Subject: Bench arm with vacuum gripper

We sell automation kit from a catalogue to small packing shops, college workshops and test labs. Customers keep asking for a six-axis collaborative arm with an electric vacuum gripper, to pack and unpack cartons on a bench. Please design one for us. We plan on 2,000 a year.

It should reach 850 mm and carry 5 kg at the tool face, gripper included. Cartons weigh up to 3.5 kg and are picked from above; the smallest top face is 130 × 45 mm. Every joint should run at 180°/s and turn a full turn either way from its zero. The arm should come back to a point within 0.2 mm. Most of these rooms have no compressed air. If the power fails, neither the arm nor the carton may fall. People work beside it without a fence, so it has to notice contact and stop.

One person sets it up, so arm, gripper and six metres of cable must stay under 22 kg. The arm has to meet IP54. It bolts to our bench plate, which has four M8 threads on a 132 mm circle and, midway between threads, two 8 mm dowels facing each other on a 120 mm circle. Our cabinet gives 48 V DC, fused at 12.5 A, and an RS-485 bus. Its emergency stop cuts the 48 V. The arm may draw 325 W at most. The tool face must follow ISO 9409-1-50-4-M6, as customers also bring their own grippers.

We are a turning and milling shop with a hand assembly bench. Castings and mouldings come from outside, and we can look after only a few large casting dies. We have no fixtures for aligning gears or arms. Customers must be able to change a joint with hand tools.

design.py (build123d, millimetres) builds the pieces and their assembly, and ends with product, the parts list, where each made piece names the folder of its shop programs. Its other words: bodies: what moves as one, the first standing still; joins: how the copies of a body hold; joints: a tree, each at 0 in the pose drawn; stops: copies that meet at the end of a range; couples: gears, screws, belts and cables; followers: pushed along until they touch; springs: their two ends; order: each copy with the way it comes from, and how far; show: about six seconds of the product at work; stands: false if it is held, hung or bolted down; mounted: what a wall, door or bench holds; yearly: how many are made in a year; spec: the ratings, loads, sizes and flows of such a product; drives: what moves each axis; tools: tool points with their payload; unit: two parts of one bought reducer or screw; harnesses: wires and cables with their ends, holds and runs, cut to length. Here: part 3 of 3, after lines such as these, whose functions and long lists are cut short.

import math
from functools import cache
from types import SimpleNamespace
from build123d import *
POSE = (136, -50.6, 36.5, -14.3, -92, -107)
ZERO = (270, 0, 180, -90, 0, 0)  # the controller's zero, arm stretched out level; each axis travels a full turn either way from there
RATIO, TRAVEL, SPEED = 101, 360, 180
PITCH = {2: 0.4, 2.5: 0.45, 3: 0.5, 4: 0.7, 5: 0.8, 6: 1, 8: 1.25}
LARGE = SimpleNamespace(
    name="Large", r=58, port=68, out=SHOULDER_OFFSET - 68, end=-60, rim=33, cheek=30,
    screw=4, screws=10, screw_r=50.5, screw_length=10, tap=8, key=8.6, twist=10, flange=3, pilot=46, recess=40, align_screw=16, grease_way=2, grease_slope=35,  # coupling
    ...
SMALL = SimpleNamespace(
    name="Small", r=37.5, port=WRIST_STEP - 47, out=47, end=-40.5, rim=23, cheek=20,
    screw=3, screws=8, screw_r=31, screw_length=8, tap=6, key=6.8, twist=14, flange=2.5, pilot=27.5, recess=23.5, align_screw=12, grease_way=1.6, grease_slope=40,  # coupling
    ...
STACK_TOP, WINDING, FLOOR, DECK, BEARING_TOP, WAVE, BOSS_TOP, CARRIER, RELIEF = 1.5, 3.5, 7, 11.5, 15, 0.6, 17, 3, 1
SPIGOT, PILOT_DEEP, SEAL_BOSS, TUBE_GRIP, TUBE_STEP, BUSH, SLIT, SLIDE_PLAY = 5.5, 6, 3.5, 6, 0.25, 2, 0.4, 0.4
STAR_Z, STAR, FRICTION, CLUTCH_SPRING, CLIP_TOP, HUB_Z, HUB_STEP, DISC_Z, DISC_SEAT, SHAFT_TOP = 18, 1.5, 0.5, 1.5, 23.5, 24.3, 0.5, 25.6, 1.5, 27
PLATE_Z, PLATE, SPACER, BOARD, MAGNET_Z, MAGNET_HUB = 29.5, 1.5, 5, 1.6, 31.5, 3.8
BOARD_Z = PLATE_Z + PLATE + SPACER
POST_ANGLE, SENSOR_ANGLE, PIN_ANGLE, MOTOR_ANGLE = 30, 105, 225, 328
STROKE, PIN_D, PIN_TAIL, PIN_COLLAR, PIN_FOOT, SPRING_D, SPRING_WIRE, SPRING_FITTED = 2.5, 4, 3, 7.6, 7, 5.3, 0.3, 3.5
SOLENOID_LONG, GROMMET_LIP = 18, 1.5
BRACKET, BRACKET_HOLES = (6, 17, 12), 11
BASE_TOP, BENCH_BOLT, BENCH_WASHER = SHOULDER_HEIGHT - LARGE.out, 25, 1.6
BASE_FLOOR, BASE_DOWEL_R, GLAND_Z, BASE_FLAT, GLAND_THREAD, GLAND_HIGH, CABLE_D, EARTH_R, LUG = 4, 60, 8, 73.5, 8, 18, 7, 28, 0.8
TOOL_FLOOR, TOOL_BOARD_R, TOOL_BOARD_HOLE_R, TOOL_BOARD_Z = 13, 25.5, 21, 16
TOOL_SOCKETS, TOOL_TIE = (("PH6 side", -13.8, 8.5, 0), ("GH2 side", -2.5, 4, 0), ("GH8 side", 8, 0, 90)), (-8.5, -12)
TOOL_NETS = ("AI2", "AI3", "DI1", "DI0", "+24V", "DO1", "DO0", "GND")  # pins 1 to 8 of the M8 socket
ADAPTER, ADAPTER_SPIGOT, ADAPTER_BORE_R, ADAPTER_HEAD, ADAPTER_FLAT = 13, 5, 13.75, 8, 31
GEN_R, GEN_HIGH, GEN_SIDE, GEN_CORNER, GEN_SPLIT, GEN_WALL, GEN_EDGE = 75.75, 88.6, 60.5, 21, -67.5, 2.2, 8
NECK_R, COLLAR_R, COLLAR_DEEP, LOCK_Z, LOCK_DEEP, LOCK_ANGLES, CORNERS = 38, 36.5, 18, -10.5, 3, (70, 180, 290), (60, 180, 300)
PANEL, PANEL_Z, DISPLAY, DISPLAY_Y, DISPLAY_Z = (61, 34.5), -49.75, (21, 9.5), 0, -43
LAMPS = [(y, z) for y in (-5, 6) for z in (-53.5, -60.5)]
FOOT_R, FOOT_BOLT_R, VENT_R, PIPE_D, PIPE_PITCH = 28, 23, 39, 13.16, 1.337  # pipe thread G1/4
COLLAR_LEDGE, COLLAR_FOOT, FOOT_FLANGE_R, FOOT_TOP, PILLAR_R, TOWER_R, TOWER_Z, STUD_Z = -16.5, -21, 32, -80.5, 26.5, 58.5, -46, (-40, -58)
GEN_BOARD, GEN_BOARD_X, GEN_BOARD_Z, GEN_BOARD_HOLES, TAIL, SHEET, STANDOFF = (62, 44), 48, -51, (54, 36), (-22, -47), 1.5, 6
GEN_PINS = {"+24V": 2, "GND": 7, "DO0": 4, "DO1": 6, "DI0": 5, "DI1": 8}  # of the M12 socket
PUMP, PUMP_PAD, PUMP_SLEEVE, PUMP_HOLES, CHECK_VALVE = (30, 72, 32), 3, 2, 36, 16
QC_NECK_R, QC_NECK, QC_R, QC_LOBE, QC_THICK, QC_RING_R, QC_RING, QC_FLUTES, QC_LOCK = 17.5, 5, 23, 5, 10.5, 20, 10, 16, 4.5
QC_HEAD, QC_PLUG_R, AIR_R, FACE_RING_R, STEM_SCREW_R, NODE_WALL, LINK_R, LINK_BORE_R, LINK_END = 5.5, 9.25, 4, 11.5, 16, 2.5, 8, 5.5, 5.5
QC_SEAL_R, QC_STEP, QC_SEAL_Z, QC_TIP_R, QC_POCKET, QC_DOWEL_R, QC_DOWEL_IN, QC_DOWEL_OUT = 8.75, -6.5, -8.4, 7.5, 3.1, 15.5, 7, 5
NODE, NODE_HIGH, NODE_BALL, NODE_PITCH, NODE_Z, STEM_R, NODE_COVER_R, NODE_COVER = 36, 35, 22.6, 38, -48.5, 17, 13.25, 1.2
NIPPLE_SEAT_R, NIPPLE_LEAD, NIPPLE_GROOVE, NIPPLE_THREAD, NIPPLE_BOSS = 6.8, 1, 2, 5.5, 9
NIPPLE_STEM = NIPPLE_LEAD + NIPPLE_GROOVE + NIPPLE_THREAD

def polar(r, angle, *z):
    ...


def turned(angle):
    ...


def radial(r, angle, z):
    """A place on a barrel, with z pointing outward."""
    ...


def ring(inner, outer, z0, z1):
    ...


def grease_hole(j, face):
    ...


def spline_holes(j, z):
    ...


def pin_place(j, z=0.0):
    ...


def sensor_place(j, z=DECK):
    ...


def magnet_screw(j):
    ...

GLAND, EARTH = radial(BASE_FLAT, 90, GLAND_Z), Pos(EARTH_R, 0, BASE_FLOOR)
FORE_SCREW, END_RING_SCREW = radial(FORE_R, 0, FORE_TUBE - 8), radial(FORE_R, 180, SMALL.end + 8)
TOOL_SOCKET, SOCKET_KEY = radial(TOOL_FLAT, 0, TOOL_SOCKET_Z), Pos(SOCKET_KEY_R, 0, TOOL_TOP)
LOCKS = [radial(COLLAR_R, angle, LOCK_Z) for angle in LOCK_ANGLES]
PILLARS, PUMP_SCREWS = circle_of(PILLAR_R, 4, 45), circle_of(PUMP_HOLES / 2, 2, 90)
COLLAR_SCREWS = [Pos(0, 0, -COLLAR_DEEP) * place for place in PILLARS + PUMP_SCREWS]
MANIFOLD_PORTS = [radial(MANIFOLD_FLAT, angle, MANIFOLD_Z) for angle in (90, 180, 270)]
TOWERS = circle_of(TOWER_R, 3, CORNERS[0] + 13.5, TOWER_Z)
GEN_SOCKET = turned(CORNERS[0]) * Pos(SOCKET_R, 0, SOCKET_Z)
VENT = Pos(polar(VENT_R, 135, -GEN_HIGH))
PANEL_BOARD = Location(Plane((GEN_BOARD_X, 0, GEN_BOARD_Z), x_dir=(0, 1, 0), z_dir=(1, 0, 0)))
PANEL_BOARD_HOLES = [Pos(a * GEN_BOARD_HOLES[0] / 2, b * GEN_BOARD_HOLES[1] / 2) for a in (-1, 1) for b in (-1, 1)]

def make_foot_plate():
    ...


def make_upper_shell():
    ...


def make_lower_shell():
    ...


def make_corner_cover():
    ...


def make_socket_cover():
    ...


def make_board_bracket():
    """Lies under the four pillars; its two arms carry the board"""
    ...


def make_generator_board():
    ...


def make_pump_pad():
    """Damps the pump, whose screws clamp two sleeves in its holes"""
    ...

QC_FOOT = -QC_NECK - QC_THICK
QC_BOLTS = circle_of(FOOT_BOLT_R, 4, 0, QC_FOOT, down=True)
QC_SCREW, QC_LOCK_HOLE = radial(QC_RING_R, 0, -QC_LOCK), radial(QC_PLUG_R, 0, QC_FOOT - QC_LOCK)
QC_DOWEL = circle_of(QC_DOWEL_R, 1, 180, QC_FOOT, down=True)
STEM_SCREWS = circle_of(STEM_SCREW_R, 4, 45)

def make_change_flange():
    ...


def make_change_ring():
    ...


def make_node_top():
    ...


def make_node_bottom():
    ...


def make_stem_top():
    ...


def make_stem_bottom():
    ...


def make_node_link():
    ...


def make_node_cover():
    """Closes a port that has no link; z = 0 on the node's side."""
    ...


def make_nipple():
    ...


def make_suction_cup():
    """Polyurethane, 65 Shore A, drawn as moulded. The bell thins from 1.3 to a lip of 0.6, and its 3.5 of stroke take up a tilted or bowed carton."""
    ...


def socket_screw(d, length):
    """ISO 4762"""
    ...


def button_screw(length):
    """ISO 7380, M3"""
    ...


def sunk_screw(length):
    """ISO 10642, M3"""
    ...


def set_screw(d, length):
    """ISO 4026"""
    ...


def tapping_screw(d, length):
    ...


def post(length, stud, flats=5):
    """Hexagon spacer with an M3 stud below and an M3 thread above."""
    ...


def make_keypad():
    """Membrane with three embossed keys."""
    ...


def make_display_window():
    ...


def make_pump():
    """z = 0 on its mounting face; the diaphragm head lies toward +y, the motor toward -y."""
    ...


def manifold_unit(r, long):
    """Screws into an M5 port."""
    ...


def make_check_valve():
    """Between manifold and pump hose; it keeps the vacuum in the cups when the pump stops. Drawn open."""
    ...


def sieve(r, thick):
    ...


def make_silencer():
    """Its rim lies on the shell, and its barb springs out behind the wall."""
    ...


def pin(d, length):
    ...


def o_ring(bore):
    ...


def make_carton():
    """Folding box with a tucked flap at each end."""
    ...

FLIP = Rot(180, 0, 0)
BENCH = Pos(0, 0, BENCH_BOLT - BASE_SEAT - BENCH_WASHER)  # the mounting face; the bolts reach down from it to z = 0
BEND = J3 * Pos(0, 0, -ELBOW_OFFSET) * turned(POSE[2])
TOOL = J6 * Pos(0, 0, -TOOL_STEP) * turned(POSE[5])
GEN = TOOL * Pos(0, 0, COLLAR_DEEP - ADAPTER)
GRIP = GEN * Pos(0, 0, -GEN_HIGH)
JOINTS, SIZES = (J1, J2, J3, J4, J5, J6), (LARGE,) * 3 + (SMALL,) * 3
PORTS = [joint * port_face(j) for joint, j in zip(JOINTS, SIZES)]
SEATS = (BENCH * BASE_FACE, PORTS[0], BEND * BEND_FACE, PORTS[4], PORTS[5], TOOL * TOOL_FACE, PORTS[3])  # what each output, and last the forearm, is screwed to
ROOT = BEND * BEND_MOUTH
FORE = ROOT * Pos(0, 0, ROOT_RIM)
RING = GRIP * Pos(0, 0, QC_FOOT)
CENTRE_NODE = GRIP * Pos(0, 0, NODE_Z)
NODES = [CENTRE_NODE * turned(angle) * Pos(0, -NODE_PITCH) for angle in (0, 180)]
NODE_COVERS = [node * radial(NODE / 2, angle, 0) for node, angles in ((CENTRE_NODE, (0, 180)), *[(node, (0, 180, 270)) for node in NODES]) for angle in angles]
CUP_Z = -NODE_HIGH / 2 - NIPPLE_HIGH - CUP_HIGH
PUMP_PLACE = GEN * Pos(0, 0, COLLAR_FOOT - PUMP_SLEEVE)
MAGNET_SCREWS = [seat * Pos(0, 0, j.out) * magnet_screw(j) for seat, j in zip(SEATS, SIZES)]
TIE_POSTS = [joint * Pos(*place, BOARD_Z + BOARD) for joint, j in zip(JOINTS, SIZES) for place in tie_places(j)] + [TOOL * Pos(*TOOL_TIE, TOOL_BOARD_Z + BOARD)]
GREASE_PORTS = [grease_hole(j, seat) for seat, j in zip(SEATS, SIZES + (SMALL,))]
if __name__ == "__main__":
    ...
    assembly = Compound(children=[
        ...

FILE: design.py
        *[GEN * place * Pos(0, 0, ADAPTER_FLAT - LOCK_DEEP + 10 - COLLAR_R) * set_screw(5, 10) for place in LOCKS],  # Lock screw
        *[GEN * place * sunk_screw(8) for place in COLLAR_SCREWS[:4]],  # Pillar screw
        *[GEN * place * sunk_screw(10) for place in COLLAR_SCREWS[4:]],  # Pump screw
        *[GEN * Pos(0, 0, FOOT_TOP + SHEET) * place * post(COLLAR_FOOT - FOOT_TOP - SHEET, 6, 5.5) for place in PILLARS],  # Pillar
        PUMP_PLACE * make_pump(),  # Pump-1
        PUMP_PLACE * make_pump_pad(),  # Pump pad-1
        *[PUMP_PLACE * place * ring(1.6, 3, 0, PUMP_SLEEVE) for place in PUMP_SCREWS],  # Pump sleeve
        GEN * make_foot_plate(),  # Foot plate-1
        GEN * MANIFOLD_PORTS[0] * make_check_valve(),  # Check valve-1
        GEN * MANIFOLD_PORTS[1] * manifold_unit(4.5, 16),  # Vacuum sensor-1
        GEN * MANIFOLD_PORTS[2] * manifold_unit(5, 22),  # Vent valve-1
        GEN * Pos(0, 0, 8 - GEN_HIGH) * sieve(5.945, 2),  # Filter-1
        GEN * VENT * make_silencer(),  # Silencer-1
        GEN * make_board_bracket(),  # Board bracket-1
        *[GEN * PANEL_BOARD * place * Pos(0, 0, -STANDOFF) * ring(1.5, 2.1, 0, STANDOFF) for place in PANEL_BOARD_HOLES],  # Standoff
        GEN * PANEL_BOARD * make_generator_board(),  # Generator board-1
        *[GEN * PANEL_BOARD * place * Pos(0, 0, BOARD) * button_screw(6) for place in PANEL_BOARD_HOLES],  # Generator board screw
        GEN * make_upper_shell(),  # Upper shell-1
        GEN * make_lower_shell(),  # Lower shell-1
        *[GEN * place * Pos(0, 0, -2.5) * FLIP * tapping_screw(2.9, 13) for place in TOWERS],  # Shell screw
        GEN * turned(CORNERS[0]) * make_socket_cover(),  # Socket cover-1
        *[GEN * turned(angle) * cover for cover in [make_corner_cover()] for angle in CORNERS[1:]],  # Corner cover
        GEN * make_keypad(),  # Keypad-1
        GEN * Pos(GEN_SIDE - 1.2, DISPLAY_Y, DISPLAY_Z) * make_display_window(),  # Display window-1
        *[GEN * Pos(GEN_SIDE - 9.5, *lamp) * Rot(0, 90, 0) * pin(3, 9) for lamp in LAMPS],  # Light pipe
        GRIP * make_change_flange(),  # Change flange-1
        *[GRIP * place * Pos(0, 0, -QC_HEAD) * socket_screw(4, 16) for place in QC_BOLTS],  # Change flange screw
        *[GRIP * Pos(0, 0, z) * o_ring(21) for z in (-0.58, QC_FOOT - QC_RING + 0.58)],  # Face seal
        GRIP * QC_DOWEL[0] * Pos(0, 0, -QC_DOWEL_IN) * pin(4, QC_DOWEL_IN + QC_DOWEL_OUT),  # Change dowel-1
        RING * Pos(0, 0, QC_SEAL_Z) * o_ring(15),  # Plug seal-1
        RING * make_change_ring(),  # Change ring-1
        RING * QC_SCREW * Pos(0, 0, QC_TIP_R + 12 - QC_RING_R) * set_screw(3, 12),  # Change screw-1
        *[RING * place * Pos(0, 0, -4) * tapping_screw(2.2, 13) for place in STEM_SCREWS],  # Stem screw
        CENTRE_NODE * make_stem_top(),  # Stem top-1
        CENTRE_NODE * Rot(0, 180, 0) * make_stem_bottom(),  # Stem bottom-1
        *[place * half for half in [make_node_top()] for place in NODES],  # Node top
        *[place * Rot(0, 180, 0) * half for half in [make_node_bottom()] for place in NODES],  # Node bottom
        *[place * radial(NODE_PITCH / 2, 90, 0) * make_node_link() for place in NODES],  # Node link
        *[place * cover for cover in [make_node_cover()] for place in NODE_COVERS],  # Node cover
        *[place * Pos(0, 0, -NODE_HIGH / 2) * make_nipple() for place in NODES],  # Nipple
        *[place * Pos(0, 0, NIPPLE_LEAD + 0.95 - NODE_HIGH / 2) * o_ring(11) for place in NODES],  # Nipple seal
        *[place * Pos(0, 0, CUP_Z) * make_suction_cup() for place in NODES],  # Suction cup
        CENTRE_NODE * Pos(0, 0, CUP_Z) * make_carton(),  # Carton-1
    ])


# ================================================================ Product

AXIS_NAMES = ("base", "shoulder", "elbow", "wrist 1", "wrist 2", "wrist 3")
LINKS = ("foot", "shoulder link", "upper arm", "forearm", "first wrist", "second wrist", "hand")
HOUSING_LINK, OUTPUT_LINK = (1, 2, 2, 3, 4, 5), (0, 1, 3, 4, 5, 6)
ALIGN_SCREWS = ("Large alignment screw-1", "Large alignment set screw-1", "Large alignment screw-2",  # of each of the SEATS
                "Small alignment set screw-1", "Small alignment set screw-2", "Small alignment screw-1", "Small alignment set screw-3")
GREY, BLUE, NAVY, PALE = "#6f6b6d paint", "#9cc2de plastic", "#26336e plastic", "#c9cacc plastic"


def at(place, *point):
    return [round(v, 3) for v in (place * Pos(*point or (0, 0, 0))).position]


def way(place, x=0, y=0, z=1):
    return [round(v, 6) for v in (place * Pos(x, y, z)).position - place.position]


def copies(name, count, first=0):
    return [f"{name}-{first + k + 1}" for k in range(count)]


def several(i, name, count):
    """Module i's copies of a piece; a name in small letters is one that each size has for itself."""
    size, k = (LARGE, i) if i < 3 else (SMALL, i - 3)
    return copies(f"{size.name} {name}", count, k * count) if name[0].islower() else copies(name, count, i * count)


def one(i, name):
    return several(i, name, 1)[0]


def each(i, *names):
    return [one(i, name) for name in names]


def made(material, finish, *names, **more):
    return {name: {"folder": name.lower().replace(" ", "_"), "material": material, "finish": finish, **more} for name in names}


def bought(what, material, finish, grams, *threads, **more):
    return {"bought": what, "material": material, "finish": finish, "grams": grams, **({"threads": list(threads)} if threads else {}), **more}


def thread(male, d, place, depth, pitch=None):
    return {"male": male, "d": d, "pitch": pitch or PITCH[d], "from": at(place), "to": at(place, 0, 0, -depth)}


def bought_post(length, stud):
    return bought(f"hexagon spacer M3 x {length:g}, male-female", "steel", "zinc steel", round(0.16 * length, 1), thread(True, 3, Location(), stud), thread(False, 3, Pos(0, 0, length), 6))

def module_pieces(j, gear, motor, bearing, spring, grams):
    n, d = j.name, j.screw
    gear = f"hollow strain wave reducer size {gear}, 200 and 202 teeth, with crossed roller bearing"
    return {
        **made("aluminium A380", GREY, f"{n} housing"), **made("PP", BLUE, f"{n} cap"), **made("foam", "black rubber", f"{n} cap gasket"),  # EPDM foam
        **made("aluminium 6061-T6", "aluminium", f"{n} output flange", f"{n} cable tube", f"{n} bearing carrier", f"{n} encoder hub"),
        **made("alloy steel 42CrMo4", "blackened steel", f"{n} motor shaft", f"{n} brake backing"), **made("spring steel", "blackened steel", f"{n} brake star"),
        **made("aluminium 5052-H32", "aluminium", f"{n} inner plate"), **made("FR4", "green plastic", f"{n} drive board"),
        **made("PTFE", "white plastic", f"{n} slide ring", flexible=True), **made("rubber NBR", "black rubber", f"{n} flat ring"),
        f"{n} flexspline": bought(gear, "steel", "steel", grams[0]),
        f"{n} circular spline": bought(gear, "steel", "steel", grams[1], *[thread(False, d, place, 9) for place in spline_holes(j, j.gear_face)]),
        f"{n} wave generator": bought(gear, "steel", "steel", grams[2]),
        f"{n} stator": bought(motor, "copper", "copper", grams[3]), f"{n} rotor": bought(motor, "steel", "steel", grams[4]),
        f"{n} bearing inner ring": {"bought": f"BEARING {bearing}"}, f"{n} bearing outer ring": {"bought": f"BEARING {bearing}"},
        f"{n} preload washer": bought(f"wave spring washer for bearing {bearing}, free height 1.6", "spring steel", "steel", 0.6),
        f"{n} brake wave washer": bought(spring, "spring steel", "steel", grams[5]),
        f"{n} friction washer": bought(f"bronze thrust washer {2 * j.nose_r:g} x {2 * j.clutch_r:g} x 0.5", "phosphor bronze", "brass", 1.5 if j is LARGE else 0.7),
        f"{n} brake shim": bought(f"shim ring DIN 988, {2 * j.nose_r:g} x {2 * j.clutch_r:g}, graded by 0.1", "spring steel", "steel", 2.1 if j is LARGE else 1.3),
        f"{n} circlip": bought(f"circlip DIN 471, {2 * j.nose_r:g} x {j.clip[1]:g}", "spring steel", "blackened steel", 1.7 if j is LARGE else 0.8, flexible=True),
        f"{n} grommet": bought(f"split grommet, bore {2 * j.guide_r:g}, for a {2 * j.tube[0]:g} hole in a {BOARD} panel", "rubber EPDM", "black rubber", 0.7 if j is LARGE else 0.3),
        f"{n} wire bush": bought(f"flanged polymer bush {2 * j.tube[0]:g} x {2 * j.tube[0] + 2:g} x {BUSH + 1}", "acetal (POM)", "white plastic", 0.4 if j is LARGE else 0.2),
        f"{n} shaft seal": bought(f"rotary shaft seal {2 * j.bearing[0]:g} x {2 * j.seal_r:g} x 4", "rubber NBR", "black rubber", 2),
        f"{n} inner seal": bought(f"rotary shaft seal {2 * j.inner_seal[0]:g} x {2 * j.inner_seal[1]:g} x {j.inner_seal[2]}", "rubber NBR", "black rubber", 1.5 if j is LARGE else 0.8),
        f"{n} magnet ring": bought(f"two-pole encoder magnet ring {2 * j.tube[1] + 12:g}, NdFeB, on a hub", "NdFeB", "steel", 13 if j is LARGE else 9,
                                   thread(False, 2.5, Pos(0, 0, -MAGNET_Z) * magnet_screw(j), 4)),
        f"{n} code disc": bought(f"reflective encoder disc {2 * j.pin_r - 12:g} with index", "stainless steel 304", "chrome", 3 if j is LARGE else 1.2),
        f"{n} gear screw": {"bought": f"ISO4762 M{d}x{j.gear_screw_length}"}, f"{n} flange screw": {"bought": f"ISO4762 M{d}x{j.spline_screw_length}"},
        f"{n} coupling screw": {"bought": f"ISO4017 M{d}x{j.screw_length}"}, f"{n} coupling washer": bought(f"small washer ISO 7092, size {d}", "steel", "zinc steel", 0.1),
        f"{n} short lid post": bought_post(j.lids[0][2], 5), f"{n} long lid post": bought_post(j.lids[1][2], 5)}


def lid_posts(i):
    return several(i, "short lid post", 1 if i < 3 else 2) + several(i, "long lid post", 2 if i < 3 else 1)


def tie_posts(i):
    return several(i, "Tie post", 2)


def coupling(i):
    count = (LARGE if i < 3 else SMALL).screws
    return several(i, "coupling washer", count), several(i, "coupling screw", count)


def bodies():
    out = {link: [] for link in LINKS}
    for i, (name, j) in enumerate(zip(AXIS_NAMES, SIZES)):
        out[LINKS[HOUSING_LINK[i]]] += [
            *each(i, "housing", "cap", "cap gasket", "stator", "preload washer", "bearing carrier", "shaft seal", "flexspline", "inner plate", "drive board", "slide ring", "flat ring",
                  "Brake spring", "Solenoid", "Solenoid nut", "Sensor bracket", "Encoder head", "grommet"),
            *several(i, "bearing outer ring", 2), *several(i, "gear screw", j.gear_screws), *several(i, "Sensor screw", 2), *lid_posts(i), *tie_posts(i),
            *[copy for piece in ("Plate post", "Board spacer", "Board screw", "Cap screw") for copy in several(i, piece, 3)]]
        out[LINKS[OUTPUT_LINK[i]]] += [*each(i, "circular spline", "output flange", "cable tube", "wire bush", "inner seal", "magnet ring", "Magnet screw"), ALIGN_SCREWS[i],
                                       *several(i, "flange screw", j.spline_screws), *sum(coupling(i), [])]
        out[f"{name} rotor"] = [*each(i, "motor shaft", "rotor", "wave generator", "brake backing", "brake wave washer", "brake shim", "circlip", "encoder hub", "code disc"),
                                *several(i, "bearing inner ring", 2), *several(i, "friction washer", 2)]
        out |= {f"{name} star": each(i, "brake star"), f"{name} catch": each(i, "Brake pin"), f"{name} plunger": each(i, "Solenoid plunger")}
    out["upper arm"] += ["Upper tube-1", *copies("Upper flange", 2), *copies("Upper key", 2), *copies("Grease plug", 2), *copies("Upper arm screw", 2 * LARGE.screws)]
    out["forearm"] += ["Elbow bend-1", ALIGN_SCREWS[6], "Forearm root-1", "Root key-1", *copies("Root screw", 8), "Forearm tube-1", "Forearm end-1", "Forearm screw-1", *sum(coupling(6), []), *each(6, "slide ring", "flat ring")]
    out["hand"] += [copy for copy in put_by(TOOL_STEPS + HAND_STEPS) if copy not in out["hand"]]
    return out


def module_joins(i):
    inner, outer = several(i, "bearing inner ring", 2), several(i, "bearing outer ring", 2)
    pairs = (("stator", "housing", "glue"), ("rotor", "motor shaft", "glue"), ("wave generator", "motor shaft", "press"), ("shaft seal", "bearing carrier", "press"),
             ("cable tube", "output flange", "press"), ("inner seal", "output flange", "press"), ("code disc", "encoder hub", "glue"), ("wire bush", "output flange", "press"),
             ("bearing carrier", "housing", "press"), ("brake backing", "motor shaft", "glue"), ("circlip", "motor shaft", "snap"), ("encoder hub", "motor shaft", "press"),
             ("flat ring", "housing", "press"), ("flat ring", "slide ring", "press"))
    return [*[[one(i, a), one(i, b), how] for a, b, how in pairs], *[[ring, one(i, "motor shaft"), "press"] for ring in inner], [outer[0], one(i, "bearing carrier"), "glue"],
            *[[mount, one(i, "drive board"), "snap"] for mount in tie_posts(i)]]


def module_joints(i):
    """The star is a slip clutch: it turns with the rotor until the catch stops it. The controller keeps the links from meeting within their ranges."""
    name, joint, case = AXIS_NAMES[i], JOINTS[i], LINKS[HOUSING_LINK[i]]
    return [{"name": name, "type": "hinge", "on": LINKS[i], "moves": LINKS[i + 1], "at": at(SEATS[i]), "axis": way(joint), "range": [round(ZERO[i] - POSE[i] + end, 1) for end in (-TRAVEL, TRAVEL)]},
            {"name": f"{name} rotor", "type": "hinge", "on": case, "moves": f"{name} rotor", "at": at(joint), "axis": way(joint)},
            {"name": f"{name} star", "type": "hinge", "on": f"{name} rotor", "moves": f"{name} star", "at": at(joint, 0, 0, STAR_Z), "axis": way(joint),
             "holds_by": [several(i, "friction washer", 2)[1], one(i, "brake star")]},
            *[{"name": f"{name} {part}", "type": "slide", "on": case, "moves": f"{name} {part}", "at": at(joint * pin_place(SIZES[i], DECK)), "axis": way(joint), "range": [0, STROKE]}
              for part in ("plunger", "catch")]]


def put(names, place, side=1, travel=60):
    return {"put": [names] if isinstance(names, str) else names, "from": way(place, z=side), "travel": travel}


def group(name, first, *steps):
    return {"group": name, "steps": [{"put": [first]}, *steps]}


def put_by(steps):
    return [copy for step in steps for copy in (put_by(step["steps"]) if "group" in step else step["put"]) if copy[0] != "@"]


def preset(i):
    """The coupling screws stand in their face before the keyholes pass over them."""
    return [put(names, SEATS[i], travel=15) for names in coupling(i)]


def twist_on(name, i, side):
    j = LARGE if i < 3 else SMALL
    return [{**put(f"@{name}", SEATS[i], side, 20), "turn": {"at": at(SEATS[i]), "axis": way(SEATS[i]), "angle": -side * j.twist}}, put(ALIGN_SCREWS[i], GREASE_PORTS[i], travel=20),
            {"put": each(i, "slide ring"), "in_place": "opened"}, {"put": each(i, "flat ring"), "in_place": "wound"}]  # stretched over the housing and slid into its seat


def module_steps(i):
    name, joint, j = AXIS_NAMES[i], JOINTS[i], SIZES[i]
    below, above = lambda names: put(names, joint, -1, 130), lambda names: put(names, joint, 1, 80)
    inner, outer, washers = several(i, "bearing inner ring", 2), several(i, "bearing outer ring", 2), several(i, "friction washer", 2)
    return [
        group(f"{name} shaft", one(i, "motor shaft"), below(one(i, "rotor")), below([inner[0], outer[0]]), above([inner[1], outer[1]])),
        group(f"{name} output", one(i, "output flange"), *map(above, each(i, "cable tube", "inner seal")), below(one(i, "wire bush"))),
        group(f"{name} plate", one(i, "inner plate"), above(each(i, "Solenoid", "Solenoid plunger")), below(one(i, "Solenoid nut"))),
        group(f"{name} module", one(i, "housing"),
              *map(below, (one(i, "stator"), one(i, "preload washer"), f"@{name} shaft", one(i, "bearing carrier"), one(i, "shaft seal"), each(i, "flexspline", "circular spline", "wave generator"),
                           several(i, "gear screw", j.gear_screws), f"@{name} output", several(i, "flange screw", j.spline_screws))),
              *map(above, (*each(i, "Brake spring", "Brake pin", "brake backing"), washers[0], one(i, "brake star"), washers[1], *each(i, "brake wave washer", "brake shim", "circlip"))),
              *map(above, (*each(i, "encoder hub", "code disc", "Sensor bracket", "Encoder head"), several(i, "Sensor screw", 2), one(i, "magnet ring"))),
              put(one(i, "Magnet screw"), MAGNET_SCREWS[i], travel=6),
              *map(above, (several(i, "Plate post", 3), f"@{name} plate", several(i, "Board spacer", 3), one(i, "drive board"), several(i, "Board screw", 3) + tie_posts(i), lid_posts(i))),
              *[put(f"Grease plug-{i}", grease_hole(j, PORTS[i]), travel=8)] * (i in (1, 2)))]


def cap_steps(i):
    return [put(names, JOINTS[i]) for names in (*each(i, "grommet", "cap gasket", "cap"), several(i, "Cap screw", 3))]


TOOL_POST = f"Tie post-{len(TIE_POSTS)}"
TOOL_STEPS = [group("tool flange", "Tool flange-1", put("Tool socket-1", TOOL * TOOL_SOCKET), put("Socket screw-1", TOOL, travel=20),
                    *[put(names, TOOL) for names in (copies("Tool board spacer", 2), "Tool board-1", copies("Tool board screw", 2), TOOL_POST)], *preset(5))]
HAND_STEPS = [
    *[put(names, TOOL, -1, 25) for names in ("Tool dowel-1", "Adapter-1", copies("Adapter screw", 4))],
    group("pump", "Collar-1", put("Collar key-1", GEN, -1), put("Pump pad-1", GEN, -1), put(copies("Pump sleeve", 2), GEN, -1), put("Pump-1", GEN, -1), put(copies("Pump screw", 2), GEN)),
    group("panel board", "Board bracket-1", put(copies("Standoff", 4), GEN * PANEL_BOARD, -1, 10), put("Generator board-1", GEN * PANEL_BOARD), put(copies("Generator board screw", 4), GEN * PANEL_BOARD)),
    group("upper shell", "Upper shell-1", *[put(names, GEN * PANEL_BOARD) for names in ("Display window-1", "Keypad-1")], put("Generator socket-1", GEN)),
    group("generator", "Foot plate-1", put("Filter-1", GEN, -1), put("@panel board", GEN),
          *[put(name, GEN * place) for name, place in zip(("Check valve-1", "Vacuum sensor-1", "Vent valve-1"), MANIFOLD_PORTS)],
          put(copies("Pillar", 4), GEN), put("@pump", GEN), put(copies("Pillar screw", 4), GEN), put("@upper shell", GEN, travel=80), put(copies("Light pipe", 4), GEN * PANEL_BOARD),
          *[put(names, GEN, -1) for names in ("Lower shell-1", copies("Shell screw", 3), "Silencer-1")],
          *[put(name, GEN * radial(0, angle, 0), travel=35) for name, angle in zip(("Socket cover-1", *copies("Corner cover", 2)), CORNERS)]),
    put("@generator", GEN, -1, 30), *[put(name, GEN * place, travel=15) for name, place in zip(copies("Lock screw", 3), LOCKS)],
    put("Angled plug-1", TOOL * TOOL_SOCKET, travel=15), put("Straight plug-1", GEN, travel=12),
    group("change flange", "Change flange-1", put("Change dowel-1", GEN, -1)),
    *[put(names, GEN, -1, 30) for names in ("Face seal-1", "@change flange", copies("Change flange screw", 4))], {"put": ["Plug seal-1"], "in_place": "wound"},  # O-rings are stretched on
    *[group(f"nipple {k}", f"Nipple-{k}", {"put": [f"Nipple seal-{k}"], "in_place": "wound"}) for k in (1, 2)],
    group("gripper", "Stem bottom-1", put(copies("Node link", 2), GEN), put(copies("Node bottom", 2), GEN, -1), put(["Stem top-1", *copies("Node top", 2)], GEN),
          *[put(cover, place, travel=10) for cover, place in zip(copies("Node cover", len(NODE_COVERS)), NODE_COVERS)],
          *[put(names, GEN) for names in ("Face seal-2", "Change ring-1", copies("Stem screw", 4))], *[put(f"@nipple {k}", GEN, -1) for k in (1, 2)], put(copies("Suction cup", 2), GEN, -1)),
    put("@gripper", GEN, -1, 20), put("Change screw-1", RING * QC_SCREW, travel=20), put("Carton-1", GEN, -1, 10)]
ARM_STEPS = [
    {"put": ["Base plate-1"]}, put("Cable gland-1", GLAND),
    *[put(names, BENCH) for names in ("Earth screw-1", copies("Bench washer", 4), copies("Bench bolt", 4))], *preset(0),
    *module_steps(0), *twist_on("base module", 0, 1), *preset(1), *module_steps(1), *twist_on("shoulder module", 1, 1),
    *[group(f"upper flange {k}", f"Upper flange-{k}", put(f"Upper key-{k}", PORTS[k])) for k in (1, 2)],
    group("upper tube", "Upper tube-1", *[put(f"@upper flange {k}", PORTS[k], -1) for k in (1, 2)]),
    put("@upper tube", PORTS[1]), *[put(screw, PORTS[1], travel=20) for screw in copies("Upper arm screw", LARGE.screws)],
    *module_steps(2), put("@elbow module", PORTS[2], -1), *[put(screw, PORTS[2], travel=20) for screw in copies("Upper arm screw", LARGE.screws, LARGE.screws)],
    group("forearm root", "Forearm root-1", put("Root key-1", ROOT)),
    group("forearm", "Elbow bend-1", *[put(names, ROOT) for names in ("@forearm root", copies("Root screw", 8), "Forearm tube-1", "Forearm end-1")],
          put("Forearm screw-1", FORE * FORE_SCREW), *preset(2)),
    *twist_on("forearm", 2, -1),
    *[step for i, seat in ((3, 6), (4, 3), (5, 4)) for name in [AXIS_NAMES[i]] for step in (*module_steps(i), group(name, f"@{name} module", *preset(seat)), *twist_on(name, seat, -1))],
    *TOOL_STEPS, *twist_on("tool flange", 5, -1), *[step for i in range(6) for step in cap_steps(i)]]

# ---- Wiring
# 48 V, 12.5 A: from the cabinet, which fuses it, through the fixed cable to base, shoulder and elbow, on three wires and three contacts a pole. The controller shares these 600 W
# among the axes. The stop circuit cuts the supply; the cabinet's braking resistor stays on the arm's side of that contact, and holds the rail under 54 V.
# 48 V, 5 A: from the fuse on the elbow's board (J8) to the wrists and the tool board, which has its own 1 A fuse. The RS-485 pair runs beside it all the way.
# Earth: the cable's green-yellow core is screwed to the base plate; bare coupling faces, the gears' roller bearings and the tubes' keys carry it on to the tool flange.
# Each drive board: the bridge feeds the motor (J5); 12 V feeds gate drivers and brake solenoid (J6) while both processors agree, else the brake falls in; 3.3 V feeds the read head (J7).
# 24 V, 0.6 A: from the tool board through the M8 socket and the tool cable to the generator board, for pump (J2) and vent valve (J3); its 3.3 V feeds sensor (J4) and keys (J5).
# Twist: from tie to bush the wires lie along the axis for 120 mm in a large joint and 96 in a small one. A full turn takes 120 mm of AWG22 or 91 of AWG26;
# the slack beyond the bush is the margin. The base's 0.5 mm2 cores take 138 mm, and have 60 more in a free bow in the foot.
SUPPLY_AMPS, WRIST_AMPS, PER_POLE = 12.5, 5, 3
POWER = [("+48V", "red")] * PER_POLE + [("GND", "black")] * PER_POLE
BUS = [("BUS_A", "AWG26 white flex PTFE", 0.05), ("BUS_B", "AWG26 black flex PTFE", 0.05)]
LENGTHS = {"Base power": [184, 27], "Shoulder power": [31, 196, 27], "Upper arm power": [31, 440, 31], "Forearm power": [40, 605, 26],  # free, from hold to hold
           "Base bus": [175, 32], "Shoulder bus": [41, 188, 32], "Upper arm bus": [41, 433, 41], "Forearm bus": [32, 600, 22],
           "Wrist 1 power": [21, 160, 26], "Wrist 2 power": [21, 160, 26], "Tool power": [21, 152, 17],
           "Wrist 1 bus": [19, 152, 22], "Wrist 2 bus": [19, 148, 22], "Tool bus": [19, 132, 12],
           "Tool socket": [16], "Generator socket": [75], "Pump": [60], "Valve": [80], "Sensor": [95], "Keypad": [37]}


def run(start, points, end, lengths, holds, cover=None):
    """From start to end by points and ties; the ties are entered in holds."""
    lengths = iter(lengths)
    via = [start, next(lengths)]
    for point in points:
        if "tie" in point:
            holds[f"tie {len(holds) + 1}"] = point
        via += [f"tie {len(holds)}", next(lengths)] if "tie" in point else [point]
    return {"via": via + [end], "cover": cover} if cover else via + [end]


def harness(name, after, a, b, points, wires, cover=None, length=None, pins=range(1, 9)):
    """One run between two ends; wires are (net, size and colour, amps), from pin 1 onward at b, and on pins at a."""
    holds = {}
    return {"name": name, "after": after, "ends": {"a": a, "b": b}, "runs": [run("a", points, "b", [length] if length else LENGTHS[name], holds, cover)], "holds": holds,
            "wires": [[net, f"a.{number}", f"b.{k + 1}", size, amps] for k, (number, (net, size, amps)) in enumerate(zip(pins, wires))]}


def plug(board, number, **more):
    return {"board": board, "ref": f"J{number}", **more}


def lead(copy, place, by="lead", **more):
    return {"on": copy, "by": by, "at": at(place), "out": way(place), "row": way(place, 0, 1, 0), **more}


def tie(i, k, pair, x, y):
    return {"tie": tie_posts(i)[k], "at": at(JOINTS[i], x, y, BOARD_Z + SIZES[i].tie - 3.5 * pair), "along": way(JOINTS[i])}


def axis_socket(i, pair):
    """Number of the socket whose wires go down the cable tube; pair 0 is power, 1 the bus. The elbow feeds the wrists from its fuse."""
    return 8 if (i, pair) == (2, 0) else 1 + pair


def through_axis(i, pair):
    """From the plug over the board to a tie, and down the cable tube."""
    j, aside = SIZES[i], 3.8 * pair - 1.8
    (_, x, y, _), v = j.sockets[axis_socket(i, pair) - 1], j.tube[0] - 1
    return [at(JOINTS[i], (x + aside) / 2, (y + v) / 2, j.top - 5.5 - 2 * pair), tie(i, 0, pair, aside, v), at(JOINTS[i], aside, 0, BOARD_Z), at(JOINTS[i], aside, 0, j.gear_face)]


def through_port(i, pair):
    j, aside = SIZES[i], 1.8 - 3.8 * pair
    (_, x, y, _), (u, v), sill, arch = j.sockets[2 + pair], polar(j.board_r + 1, j.way), j.window[0], j.top - 5 - 2 * pair
    down = ((u, v + aside, sill + 7), (j.r - 1, 0.8 * v + aside, sill - 3), (j.port - 4, 0.2 * v + aside, sill / 4), (j.port + 8, aside, 0))
    return [at(JOINTS[i], (x + u) / 2, (y + v) / 2, arch), tie(i, 1, pair, u - 1.5, v + aside), *[at(JOINTS[i], *point) for point in down]]


def inward(i, pair):
    return plug(one(i, "drive board"), axis_socket(i, pair), keyed="by length and label")


def sideways(i, pair):
    return plug(one(i, "drive board"), 3 + pair, keyed="by length and label")


def closed_at(step, *points):
    """Ends and ties that are plugged and closed at a later step than the one at which their harness is laid."""
    return [point | {"after": step} if isinstance(point, dict) else point for point in points]


def base_harness():
    """The fixed cable goes on for 6 m to the cabinet. It is fitted to the open base plate, where its lug is screwed down and its cores get their housings;
    these go up the cable tube while the base joint is held over the plate"""
    inside, module = lambda *points: [at(BENCH, *point) for point in points], "@base module"
    tail, grip, stripped = 30, GLAND_HIGH - 5, LARGE.pilot - 6
    holds = {"gland": {"by": "Cable gland-1", "at": at(BENCH * GLAND, 0, 0, grip), "along": way(GLAND)}}
    loop, (power, bus) = inside((-5, 29, 8), (-11, 17, 7), (-8, 5, 8)), closed_at(module, *[inward(0, pair) | {"fitted_in_place": True} for pair in (0, 1)])
    runs = [["cabinet", tail, "gland", BASE_FLAT + grip - stripped, "strip"], run("strip", loop + closed_at(module, *through_axis(0, 0)[::-1]), "power", LENGTHS["Base power"], holds),
            run("strip", inside((4, 24, 9), (4, 8, 12)) + closed_at(module, *through_axis(0, 1)[::-1]), "bus", LENGTHS["Base bus"], holds, "twisted"), ["strip", 48, *inside((14, 26, 7)), "earth"]]
    wires = [*[[net, "strip", f"power.{k + 1}", f"0.5 mm2 {colour} flex PTFE", round(SUPPLY_AMPS / PER_POLE, 2)] for k, (net, colour) in enumerate(POWER)],
             *[[net, "strip", f"bus.{k + 1}", *wire] for k, (net, *wire) in enumerate(BUS)], ["PE", "strip", "earth.1", "0.75 mm2 green-yellow flex PTFE", 0]]
    return {"name": "Base cable", "after": "Cable gland-1", "holds": holds, "runs": runs,
            "ends": {"cabinet": {"by": "open", "at": at(BENCH * GLAND, 0, 0, grip + tail), "out": way(GLAND, z=-1)}, "strip": {"by": "strip", "at": at(BENCH, 0, stripped, GLAND_Z), "along": way(GLAND, z=-1)},
                     "power": power, "bus": bus, "earth": {"on": "Base plate-1", "by": "ring M3", "at": at(BENCH * EARTH), "out": [0, 1, 0], "row": [0, 0, 1]}},
            "wires": [[net, f"{start}.{k + 1}", *rest] for k, (net, start, *rest) in enumerate(wires)],
            "cables": [{"kind": "7x0.5 PTFE robot cable with a screened pair", "d": CABLE_D, "from": "cabinet", "to": "strip",
                        "cores": [[net, str(k + 1), str(k + 1), size.removesuffix(" flex PTFE"), amps] for k, (net, _, _, size, amps) in enumerate(wires)]}]}


def link_harnesses():
    """Every hop is finished and tested on the bench: its housings pass the cable tubes and windows. It is laid in its link while both ends of that are open,
    and has the slack to be handed on into the next joint while this is held off. It is tied at both ends, so the axes twist the free wires
    and not their crimps; each carries the current of the fuse before it."""
    loops = (((9, -2, 28), (14, -11, 26), (5, -19, 25), (-7, -19, 23)), ((3, -2, 28), (6, -9, 24), (0, -16, 22)))  # slack in the tool flange
    for pair, kind in enumerate(("power", "bus")):
        tool_tie = {"tie": TOOL_POST, "at": at(TOOL, TOOL_TIE[0] + 6 * pair - 3.2, TOOL_TIE[1], TOOL_BOARD_Z + 5), "along": way(TOOL, 0, 1, 0)}
        axis, port = ([[end(i, pair), *path(i, pair)] for i in range(6)] for end, path in ((inward, through_axis), (sideways, through_port)))
        hops = [("Shoulder", lid_posts(0)[0], port[0][:-1] + closed_at("@shoulder module", *axis[1][::-1])),
                ("Upper arm", "@upper flange 2", closed_at("@upper tube", *port[1]) + closed_at("@elbow module", *port[2][::-1])),
                ("Forearm", "Forearm screw-1", [*closed_at("@forearm", *axis[2]), at(BEND, 18, 0, 16), at(ROOT), *closed_at("@wrist 1", *port[3][::-1])]),
                *[(f"Wrist {i - 2}", lid_posts(i + 1)[0], closed_at(f"@wrist {i - 1}", *axis[i]) + port[i + 1][-2::-1]) for i in (3, 4)],
                ("Tool", TOOL_POST, [*closed_at("@tool flange", *axis[5]), *[at(TOOL, *point) for point in loops[pair]], tool_tie, plug("Tool board-1", 1 + pair)])]
        for k, (name, after, (a, *points, b)) in enumerate(hops):
            gauge, amps = (22, SUPPLY_AMPS) if k < 2 else (26, WRIST_AMPS)
            plus = {"Forearm": "+48V_WRISTS>+48V", "Tool": "+48V>+48V_IN"}.get(name, "+48V")
            power = [(net.replace("+48V", plus), f"AWG{gauge} {colour} flex PTFE", round(amps / PER_POLE, 2)) for net, colour in POWER]
            yield harness(f"{name} {kind}", after, a, b, points, BUS if pair else power, "twisted" if pair or "arm" in name else None)


def module_harnesses(i):
    name, joint, j, board, after = AXIS_NAMES[i].capitalize(), JOINTS[i], SIZES[i], one(i, "drive board"), several(i, "Board screw", 3)[0]

    def over_edge(number, angle, arch):
        (_, x, y, _), (u, v) = j.sockets[number - 1], polar(j.board_r + 0.5, angle)
        return [at(joint, u, v, PLATE_Z), at(joint, u, v, arch - 7), at(joint, (x + u) / 2, (y + v) / 2, arch)]

    gauge, *lengths = (16, 75, 26, 52) if j is LARGE else (22, 63, 20, 46)
    hole, coil = polar(j.stator_r - 4.5, MOTOR_ANGLE), pin_place(j, PLATE_Z + PLATE + SOLENOID_LONG) * Pos(0, -4) * turned(90)
    yield harness(f"{name} motor", after, lead(one(i, "stator"), joint * Pos(*hole, STACK_TOP + WINDING) * turned(MOTOR_ANGLE)), plug(board, 5, fitted_in_place=True),
                  [at(joint, *polar(j.stator_r - 3, MOTOR_ANGLE, DECK)), at(joint, *polar(j.stator_r + 1, MOTOR_ANGLE, STAR_Z)), *over_edge(5, MOTOR_ANGLE, j.top - 6)],
                  [(net, f"AWG{gauge} {colour} PTFE", j.amps) for net, colour in zip("UVW", ("yellow", "green", "blue"))], length=lengths[0])
    yield harness(f"{name} brake", after, lead(one(i, "Solenoid"), joint * coil), plug(board, 6), [at(joint, *(coil.position + (*j.sockets[5][1:3], 57)) / 2)],
                  [("+12V_RUN", "AWG28 red", 0.26), ("BRAKE", "AWG28 black", 0.26)], length=lengths[1])
    yield harness(f"{name} encoder", after, lead(one(i, "Encoder head"), joint * sensor_place(j, DECK + BRACKET[2] + 1) * radial(BRACKET[0] / 2, 0, 0)), plug(board, 7), over_edge(7, SENSOR_ANGLE, 49),
                  [(net, f"AWG30 {colour}", 0.02) for net, colour in (("+3V3", "red"), ("GND", "black"), ("ENC_A", "white"), ("ENC_B", "grey"), ("ENC_Z", "violet"))], length=lengths[2])


def hand_harnesses():
    board, colours = "Generator board-1", ("white", "brown", "green", "yellow", "grey", "pink", "blue", "red")
    colour = dict(zip(TOOL_NETS, colours))
    inside = lambda *points: [at(GEN, *point) for point in points]
    coil = lambda net, amps: [("+24V", "AWG26 red", amps), (net, "AWG26 black", amps)]
    yield harness("Tool socket", "Tool board screw-1", lead("Tool socket-1", TOOL * TOOL_SOCKET * Pos(0, 0, -6) * FLIP, pitch=0.8), plug("Tool board-1", 3, fitted_in_place=True), [],
                  [(net, f"AWG30 {colour[net]} PTFE", 0.6 if net in ("+24V", "GND") else 0.05) for net in TOOL_NETS])
    yield harness("Generator socket", "@upper shell", lead("Generator socket-1", GEN * GEN_SOCKET * Pos(0, 0, -14) * FLIP), plug(board, 1, fitted_in_place=True), inside((30, 50, -42), (30, 30, -51), (29, 16, -53)),
                  [(net, f"AWG28 {colours[number - 1]}", 0.55 if net in ("+24V", "GND") else 0.01) for net, number in GEN_PINS.items()], pins=GEN_PINS.values())
    yield harness("Pump", "Pillar screw-1", lead("Pump-1", PUMP_PLACE * Pos(0, -40) * radial(13, 0, -PUMP[2] / 2)), plug(board, 2), inside((24, -34, -44), (27, -14, -62)), coil("PUMP", 0.46), "twisted")
    yield harness("Valve", "Pillar screw-1", lead("Vent valve-1", GEN * MANIFOLD_PORTS[2] * Pos(0, 0, 22)), plug(board, 3), inside((10, -40, -72), (27, -28, -72), (30, -5, -70)), coil("VALVE", 0.04), "twisted")
    yield harness("Sensor", "Pillar screw-1", lead("Vacuum sensor-1", GEN * MANIFOLD_PORTS[1] * Pos(0, 0, 16)), plug(board, 4), inside((-33, 0, -66), (-22, 3, -60), (20, 9, -61)),
                  [("+3V3", "AWG28 red", 0.01), ("GND", "AWG28 black", 0.01), ("VACUUM", "AWG28 white", 0.01)], "twisted")
    yield harness("Keypad", "@upper shell", lead("Keypad-1", GEN * Pos(GEN_SIDE - 3, *TAIL) * Rot(0, -90, 0)), plug(board, 5), inside((45, -20, -47), (35, -14, -48)),
                  [(net, "AWG30 grey", 0.01) for net in ("GND", "KEY1", "KEY2", "KEY3")])
    yield {"name": "Suction hose", "after": "Pillar screw-1", "cables": [{"kind": "silicone hose 5x3", "d": 5, "from": "a", "to": "b"}],
           "ends": {"a": lead("Check valve-1", GEN * MANIFOLD_PORTS[0] * Pos(0, 0, CHECK_VALVE), "fitting"), "b": lead("Pump-1", PUMP_PLACE * radial(PUMP_HOLES / 2 + 10, 90, -8), "fitting")},
           "runs": [["a", 70, *inside((0, 48, -52)), "b"]]}
    behind = TOOL * radial(SMALL.r + 2.7, 160, 28)
    yield {"name": "Tool cable", "after": "Straight plug-1",
           "ends": {"a": lead("Tool socket-1", TOOL * TOOL_SOCKET * Pos(0, -23, 16), "M8 8", drawn="Angled plug-1", row=way(TOOL), exit=way(TOOL, 0, -1, 0)),
                    "b": lead("Generator socket-1", GEN * GEN_SOCKET * Pos(0, 0, 23.5), "M12 8", drawn="Straight plug-1")},
           "holds": {"tape": {"by": "tape", "on": "Tool flange-1", "at": at(behind), "along": way(behind, 0, 1, 0)}},
           "runs": [["a", 190, *[at(TOOL, *point) for point in ((30, -62, 19), (-15, -69, 21), (-44, -23, 26))], "tape", 104, at(TOOL, -15, 45, 33), at(TOOL, 20, 53, 33), "b"]],
           "cables": [{"kind": "8x0.14 sensor cable", "d": 5.2, "from": "a", "to": "b",
                       "cores": [[net, str(TOOL_NETS.index(net) + 1), str(number), colour[net], 0.55 if net in ("+24V", "GND") else 0.01] for net, number in GEN_PINS.items()]}]}


HARNESSES = [base_harness(), *link_harnesses(), *[wires for i in range(6) for wires in module_harnesses(i)], *hand_harnesses()]

# The 16 ohm coil is pulled in at 12 V for 50 ms: 1.4 N cold and 0.8 N at 100 C, against 0.41 N of spring and weight.
# It is then held at 35 % duty, 1.1 W: 2 N cold and 1.15 N hot, against 0.83 N. Its drive is rated at pull-in, where it is weakest.
SOLENOID = f"tubular push solenoid 12 x {SOLENOID_LONG}, 5 V 1.6 W, {STROKE} mm stroke"
product = {
    "name": "Six-axis collaborative arm with vacuum gripper",
    "yearly": 2000,
    "pieces": {
        **module_pieces(LARGE, 25, "frameless servo motor 85 x 19, 48 V 350 W, 0.13 Nm/A, 1.5 Nm rated, 4 Nm peak", 6805,
                        "nested wave spring 23.6 x 31, three turns of 0.42, three waves, free height 3.3, 400 N at 1.5", (700, 560, 180, 450, 210, 3.2)),
        **module_pieces(SMALL, 14, "frameless servo motor 50 x 11, 48 V 80 W, 0.09 Nm/A, 0.25 Nm rated, 0.8 Nm peak", 6803,
                        "nested wave spring 15.6 x 21, two turns of 0.25, three waves, free height 2.7, 90 N at 1.5", (215, 175, 38, 110, 30, 0.6)),
        **made("aluminium 6061-T6", "aluminium", "Base plate", "Upper tube", "Upper flange", "Forearm root", "Forearm tube", "Forearm end", "Tool flange", "Sensor bracket", "Adapter", "Collar", "Foot plate"),
        **made("aluminium 6061-T6", "steel", "Change flange", "Change ring"),
        **made("aluminium 6061-T6", "aluminium", "Nipple", threads=[thread(True, PIPE_D, Pos(0, 0, NIPPLE_STEM), NIPPLE_THREAD, PIPE_PITCH)]),
        **made("aluminium A356", GREY, "Elbow bend"), **made("aluminium 5052-H32", "aluminium", "Board bracket"),
        **made("alloy steel 42CrMo4", "blackened steel", "Brake pin"), **made("spring steel", "steel", "Brake spring"),
        **made("FR4", "green plastic", "Tool board", "Generator board"), **made("foam", "black rubber", "Pump pad"),
        **made("PC-ABS", PALE, "Upper shell", "Lower shell"), **made("TPU", NAVY, "Corner cover", "Socket cover"),
        **made("ABS", "#e4e4e8 plastic", "Node top", "Stem top", "Stem bottom", "Node link", "Node cover"),
        **made("ABS", "#e4e4e8 plastic", "Node bottom", threads=[thread(False, PIPE_D, Pos(0, 0, NODE_HIGH / 2), NIPPLE_BOSS, PIPE_PITCH)]),
        **made("TPU", "#1c9446 plastic", "Suction cup"),
        **{name: {"bought": size, **({"finish": "zinc steel"} if size[:3] == "ISO" else {})} for size, names in {
            "ISO7380 M3x4": ["Earth screw"], "ISO7380 M3x6": ["Cap screw", "Generator board screw"], "ISO4026 M3x6": ["Forearm screw", "Socket screw"],
            "ISO7380 M3x12": ["Board screw", "Small alignment screw"], "ISO7380 M3x16": ["Large alignment screw"], "ISO4026 M3x16": ["Large alignment set screw"],
            "ISO4762 M2.5x8": ["Tool board screw"], "ISO4762 M2.5x18": ["Sensor screw"], "ISO4762 M4x10": ["Upper arm screw", "Root screw"], "ISO4762 M4x16": ["Change flange screw"],
            "ISO4762 M6x12": ["Adapter screw"], "ISO10642 M3x8": ["Pillar screw"], "ISO10642 M3x10": ["Pump screw"], "ISO4026 M3x3": ["Grease plug"],
            "ISO4026 M3x12": ["Change screw", "Small alignment set screw"], "ISO4026 M5x10": ["Lock screw"], "ISO4035 M6x0.75": ["Solenoid nut"], "ISO2338 6x12": ["Tool dowel"], "ISO2338 8x10": ["Collar key"],
            "ISO2338 4x12": ["Change dowel"], "ISO2338 3x10": ["Upper key"], "ISO2338 3x8": ["Root key"],
            "TAPPING 2.9x13": ["Shell screw"], "TAPPING 2.2x13": ["Stem screw"], "STANDOFF M3x6": ["Standoff"], "ORING 21x1.5": ["Face seal"], "ORING 15x1.5": ["Plug seal"], "ORING 11x1.5": ["Nipple seal"]}.items() for name in names},
        "Bench bolt": {"bought": f"ISO4762 M8x{BENCH_BOLT}", "finish": "zinc steel"}, "Bench washer": bought("small washer ISO 7092, size 8", "steel", "zinc steel", 1.5),
        "Solenoid": bought(SOLENOID, "steel", "zinc steel", 9, thread(True, 6, Location(), 5, 0.75)), "Solenoid plunger": bought(SOLENOID, "steel", "steel", 2.8),
        "Magnet screw": bought("set screw M2.5 x 4 with nylon tip", "steel", "zinc steel", 0.1, thread(True, 2.5, Location(), 4)),  # it spares the thin cable tube
        "Encoder head": bought("reflective optical encoder read head 3.3 V, A, B and index, with lead", "PBT-GF30", "black plastic", 1.5),
        "Tie post": bought("snap-in cable tie mount for circuit boards", "PA6", "white plastic", 0.1),
        "Plate post": bought_post(PLATE_Z - DECK, 4.5), "Pillar": bought_post(COLLAR_FOOT - FOOT_TOP - SHEET, 6),
        "Board spacer": bought("spacer sleeve 3.2 x 6 x 5", "aluminium", "aluminium", 0.3), "Tool board spacer": bought("spacer sleeve 2.7 x 5 x 3", "aluminium", "aluminium", 0.1),
        "Pump sleeve": bought("spacer sleeve 3.2 x 6 x 2", "aluminium", "aluminium", 0.1),
        "Cable gland": bought("cable gland M12 x 1.5, for 4 to 7 mm, IP68", "brass", "chrome", 12, thread(True, 12, Location(), GLAND_THREAD, 1.5)),
        "Tool socket": bought("M8 panel socket, 8 pins, 30 V 1.5 A", "brass", "chrome", 4, thread(True, 8, Location(), 6, 0.5), thread(True, 8, Pos(0, 0, 8), 6.5, 1)),
        "Generator socket": bought("M12 panel socket, 8 pins, 30 V 2 A", "brass", "chrome", 12, thread(True, 12, Location(), 14, 1), thread(True, 12, Pos(0, 0, 7.5), 6, 1)),
        "Angled plug": bought("M8 angled cable plug, 8 pins", "PA6", "black plastic", 6, thread(False, 8, FLIP, 7, 1)),
        "Straight plug": bought("M12 cable plug, 8 pins", "PA6", "black plastic", 10, thread(False, 12, FLIP, 6.5, 1)),
        "Pump": bought("diaphragm vacuum pump 24 V 11 W, 12 l/min", "PPS-GF40", "black plastic", 190, *[thread(False, 3, place, 7) for place in PUMP_SCREWS]),
        "Vent valve": bought("solenoid vent valve M5, normally closed, 24 V 1 W", "brass", "brass", 12, thread(True, 5, Location(), 4)),
        "Vacuum sensor": bought("vacuum sensor M5, 3.3 V, 0 to -1 bar", "stainless steel 304", "steel", 6, thread(True, 5, Location(), 4)),
        "Check valve": bought("non-return valve M5 with hose barb, for vacuum", "brass", "brass", 5, thread(True, 5, Location(), 4)),
        "Filter": bought("press-in intake filter screen 11.8", "stainless steel 304", "steel", 1), "Silencer": bought("snap-in silencer 11", "HDPE", "white plastic", 0.3),
        "Keypad": bought("self-adhesive membrane keypad, three keys, with lead", "PET", "#c4c4d0 plastic", 2),
        "Display window": bought("red display filter 21 x 9.5", "acrylic", "#4a1418 plastic", 0.4), "Light pipe": bought("light pipe 3 x 9", "PC", "#f0d060 plastic", 0.1),
        "Carton": bought("folding carton", "card", "#d6d3dc paint", 60, prop=True)},
    "bodies": bodies(),
    "joins": [  # every screw, post and nut in metal, but the cap screws, also takes medium threadlocker
        *[join for i in range(6) for join in module_joins(i)], [one(6, "flat ring"), "Forearm end-1", "press"], [*each(6, "flat ring", "slide ring"), "press"],
        *[[flange, "Upper tube-1", "glue"] for flange in copies("Upper flange", 2)], ["Forearm root-1", "Forearm tube-1", "glue"], ["Forearm end-1", "Forearm tube-1", "glue"],
        *[[f"Upper key-{k}", f"Upper flange-{k}", "press"] for k in (1, 2)], ["Root key-1", "Forearm root-1", "press"],
        [TOOL_POST, "Tool board-1", "snap"], ["Tool dowel-1", "Tool flange-1", "press"], ["Collar key-1", "Collar-1", "press"], ["Change dowel-1", "Change flange-1", "press"],
        ["Filter-1", "Foot plate-1", "press"], ["Silencer-1", "Lower shell-1", "snap"], *[[standoff, "Board bracket-1", "press"] for standoff in copies("Standoff", 4)],
        ["Keypad-1", "Upper shell-1", "glue"], ["Display window-1", "Upper shell-1", "glue"], *[[pipe, "Upper shell-1", "glue"] for pipe in copies("Light pipe", 4)],
        *[[cover, "Upper shell-1", "snap"] for cover in ("Socket cover-1", *copies("Corner cover", 2))], ["Stem top-1", "Stem bottom-1", "weld"],
        *[[f"{a}-{k}", f"{b}-{k}", how] for k in (1, 2) for a, b, how in (("Node top", "Node bottom", "weld"), ("Node link", "Node bottom", "glue"), ("Node link", "Node top", "glue"), ("Suction cup", "Nipple", "snap"))],
        *[[link, half, "glue"] for link in copies("Node link", 2) for half in ("Stem top-1", "Stem bottom-1")],
        *[[cover, node.format(half), "glue"] for cover, node in zip(copies("Node cover", len(NODE_COVERS)), ["Stem {}-1"] * 2 + ["Node {}-1"] * 3 + ["Node {}-2"] * 3) for half in ("top", "bottom")]],
    "joints": sorted((joint for i in range(6) for joint in module_joints(i)), key=lambda joint: joint["name"] not in AXIS_NAMES),
    "couples": [{"follows": f"{name} rotor", "drive": name, "ratio": RATIO if i > 1 else -RATIO, "between": each(i, "wave generator", "circular spline"), "unit": True} for i, name in enumerate(AXIS_NAMES)],
    "stops": [{"joint": f"{name} plunger", "at": end, "between": each(i, "Solenoid plunger", "Solenoid")} for i, name in enumerate(AXIS_NAMES) for end in (0, STROKE)],
    "followers": [{"joint": f"{name} catch", "between": each(i, "Brake pin", "Solenoid plunger"), "toward": 1} for i, name in enumerate(AXIS_NAMES)],

    "springs": [{"copy": one(i, "Brake spring"), "from": [LINKS[HOUSING_LINK[i]], at(JOINTS[i] * pin_place(SIZES[i], DECK))],
                 "to": [f"{name} catch", at(JOINTS[i] * pin_place(SIZES[i], DECK + SPRING_FITTED))]} for i, name in enumerate(AXIS_NAMES)],
    "drives": [*[{"joint": name, "by": each(i, "stator", "rotor"), "rated": 108 if i < 3 else 11, "peak": 150 if i < 3 else 28, "speed": SPEED, "brake": True} for i, name in enumerate(AXIS_NAMES)],
               *[{"joint": f"{name} plunger", "by": each(i, "Solenoid", "Solenoid plunger"), "rated": 0.8, "peak": 1.4, "speed": 100} for i, name in enumerate(AXIS_NAMES)]],
    "tools": [{"on": "Tool flange-1", "at": at(TOOL), "payload_kg": 5}],
    # Load on the cups: 4 kg with the tool hanging down; with the tool level the wrists' 11 N m hold 2.8 kg without end, and more only for seconds.
    "harnesses": HARNESSES,
    "order": ARM_STEPS + HAND_STEPS,
    "show": [{"move": dict(zip(AXIS_NAMES, angles)), "seconds": seconds} for angles, seconds in (
        ((0, -11, 31, 20, 0, 0), 0.7), ((100, -43, 52, 10, 0, 180), 1.5), ((100, -51, 33, -18, 0, 180), 0.7), ((30, -39, 67, 29, 45, 0), 1.5), ((-40, -23, 29, 6, 0, -180), 1.5), ((0, 0, 0, 0, 0, 0), 1.5))],
    "stands": False,
    "mounted": ["Base plate-1", *copies("Bench bolt", 4)],
    "spec": {"grams": 18400 + 775 + 250, "volts": 48, "watts": 325, "ip": 54,  # arm with its 6 m cable, generator, and an estimate for adapter and gripper; IP54 holds for the arm alone
             "loads": [{"on": "Tool flange-1", "newtons": 49, "way": [0, 0, -1], "at": at(TOOL)}],
             "flows": [{"of": "air", "bar": 0.75, "in": at(NODES[0], 0, 0, CUP_Z + 7), "out": at(GEN * MANIFOLD_PORTS[0], 0, 0, 7), "bore": 2}],  # from a cup to the pump's hose; the pressure is below the air's
             "mates": [["Base plate-1", "PCD 132"], ["Tool flange-1", "PCD 50"], ["Foot plate-1", "G1/4"]]},
}
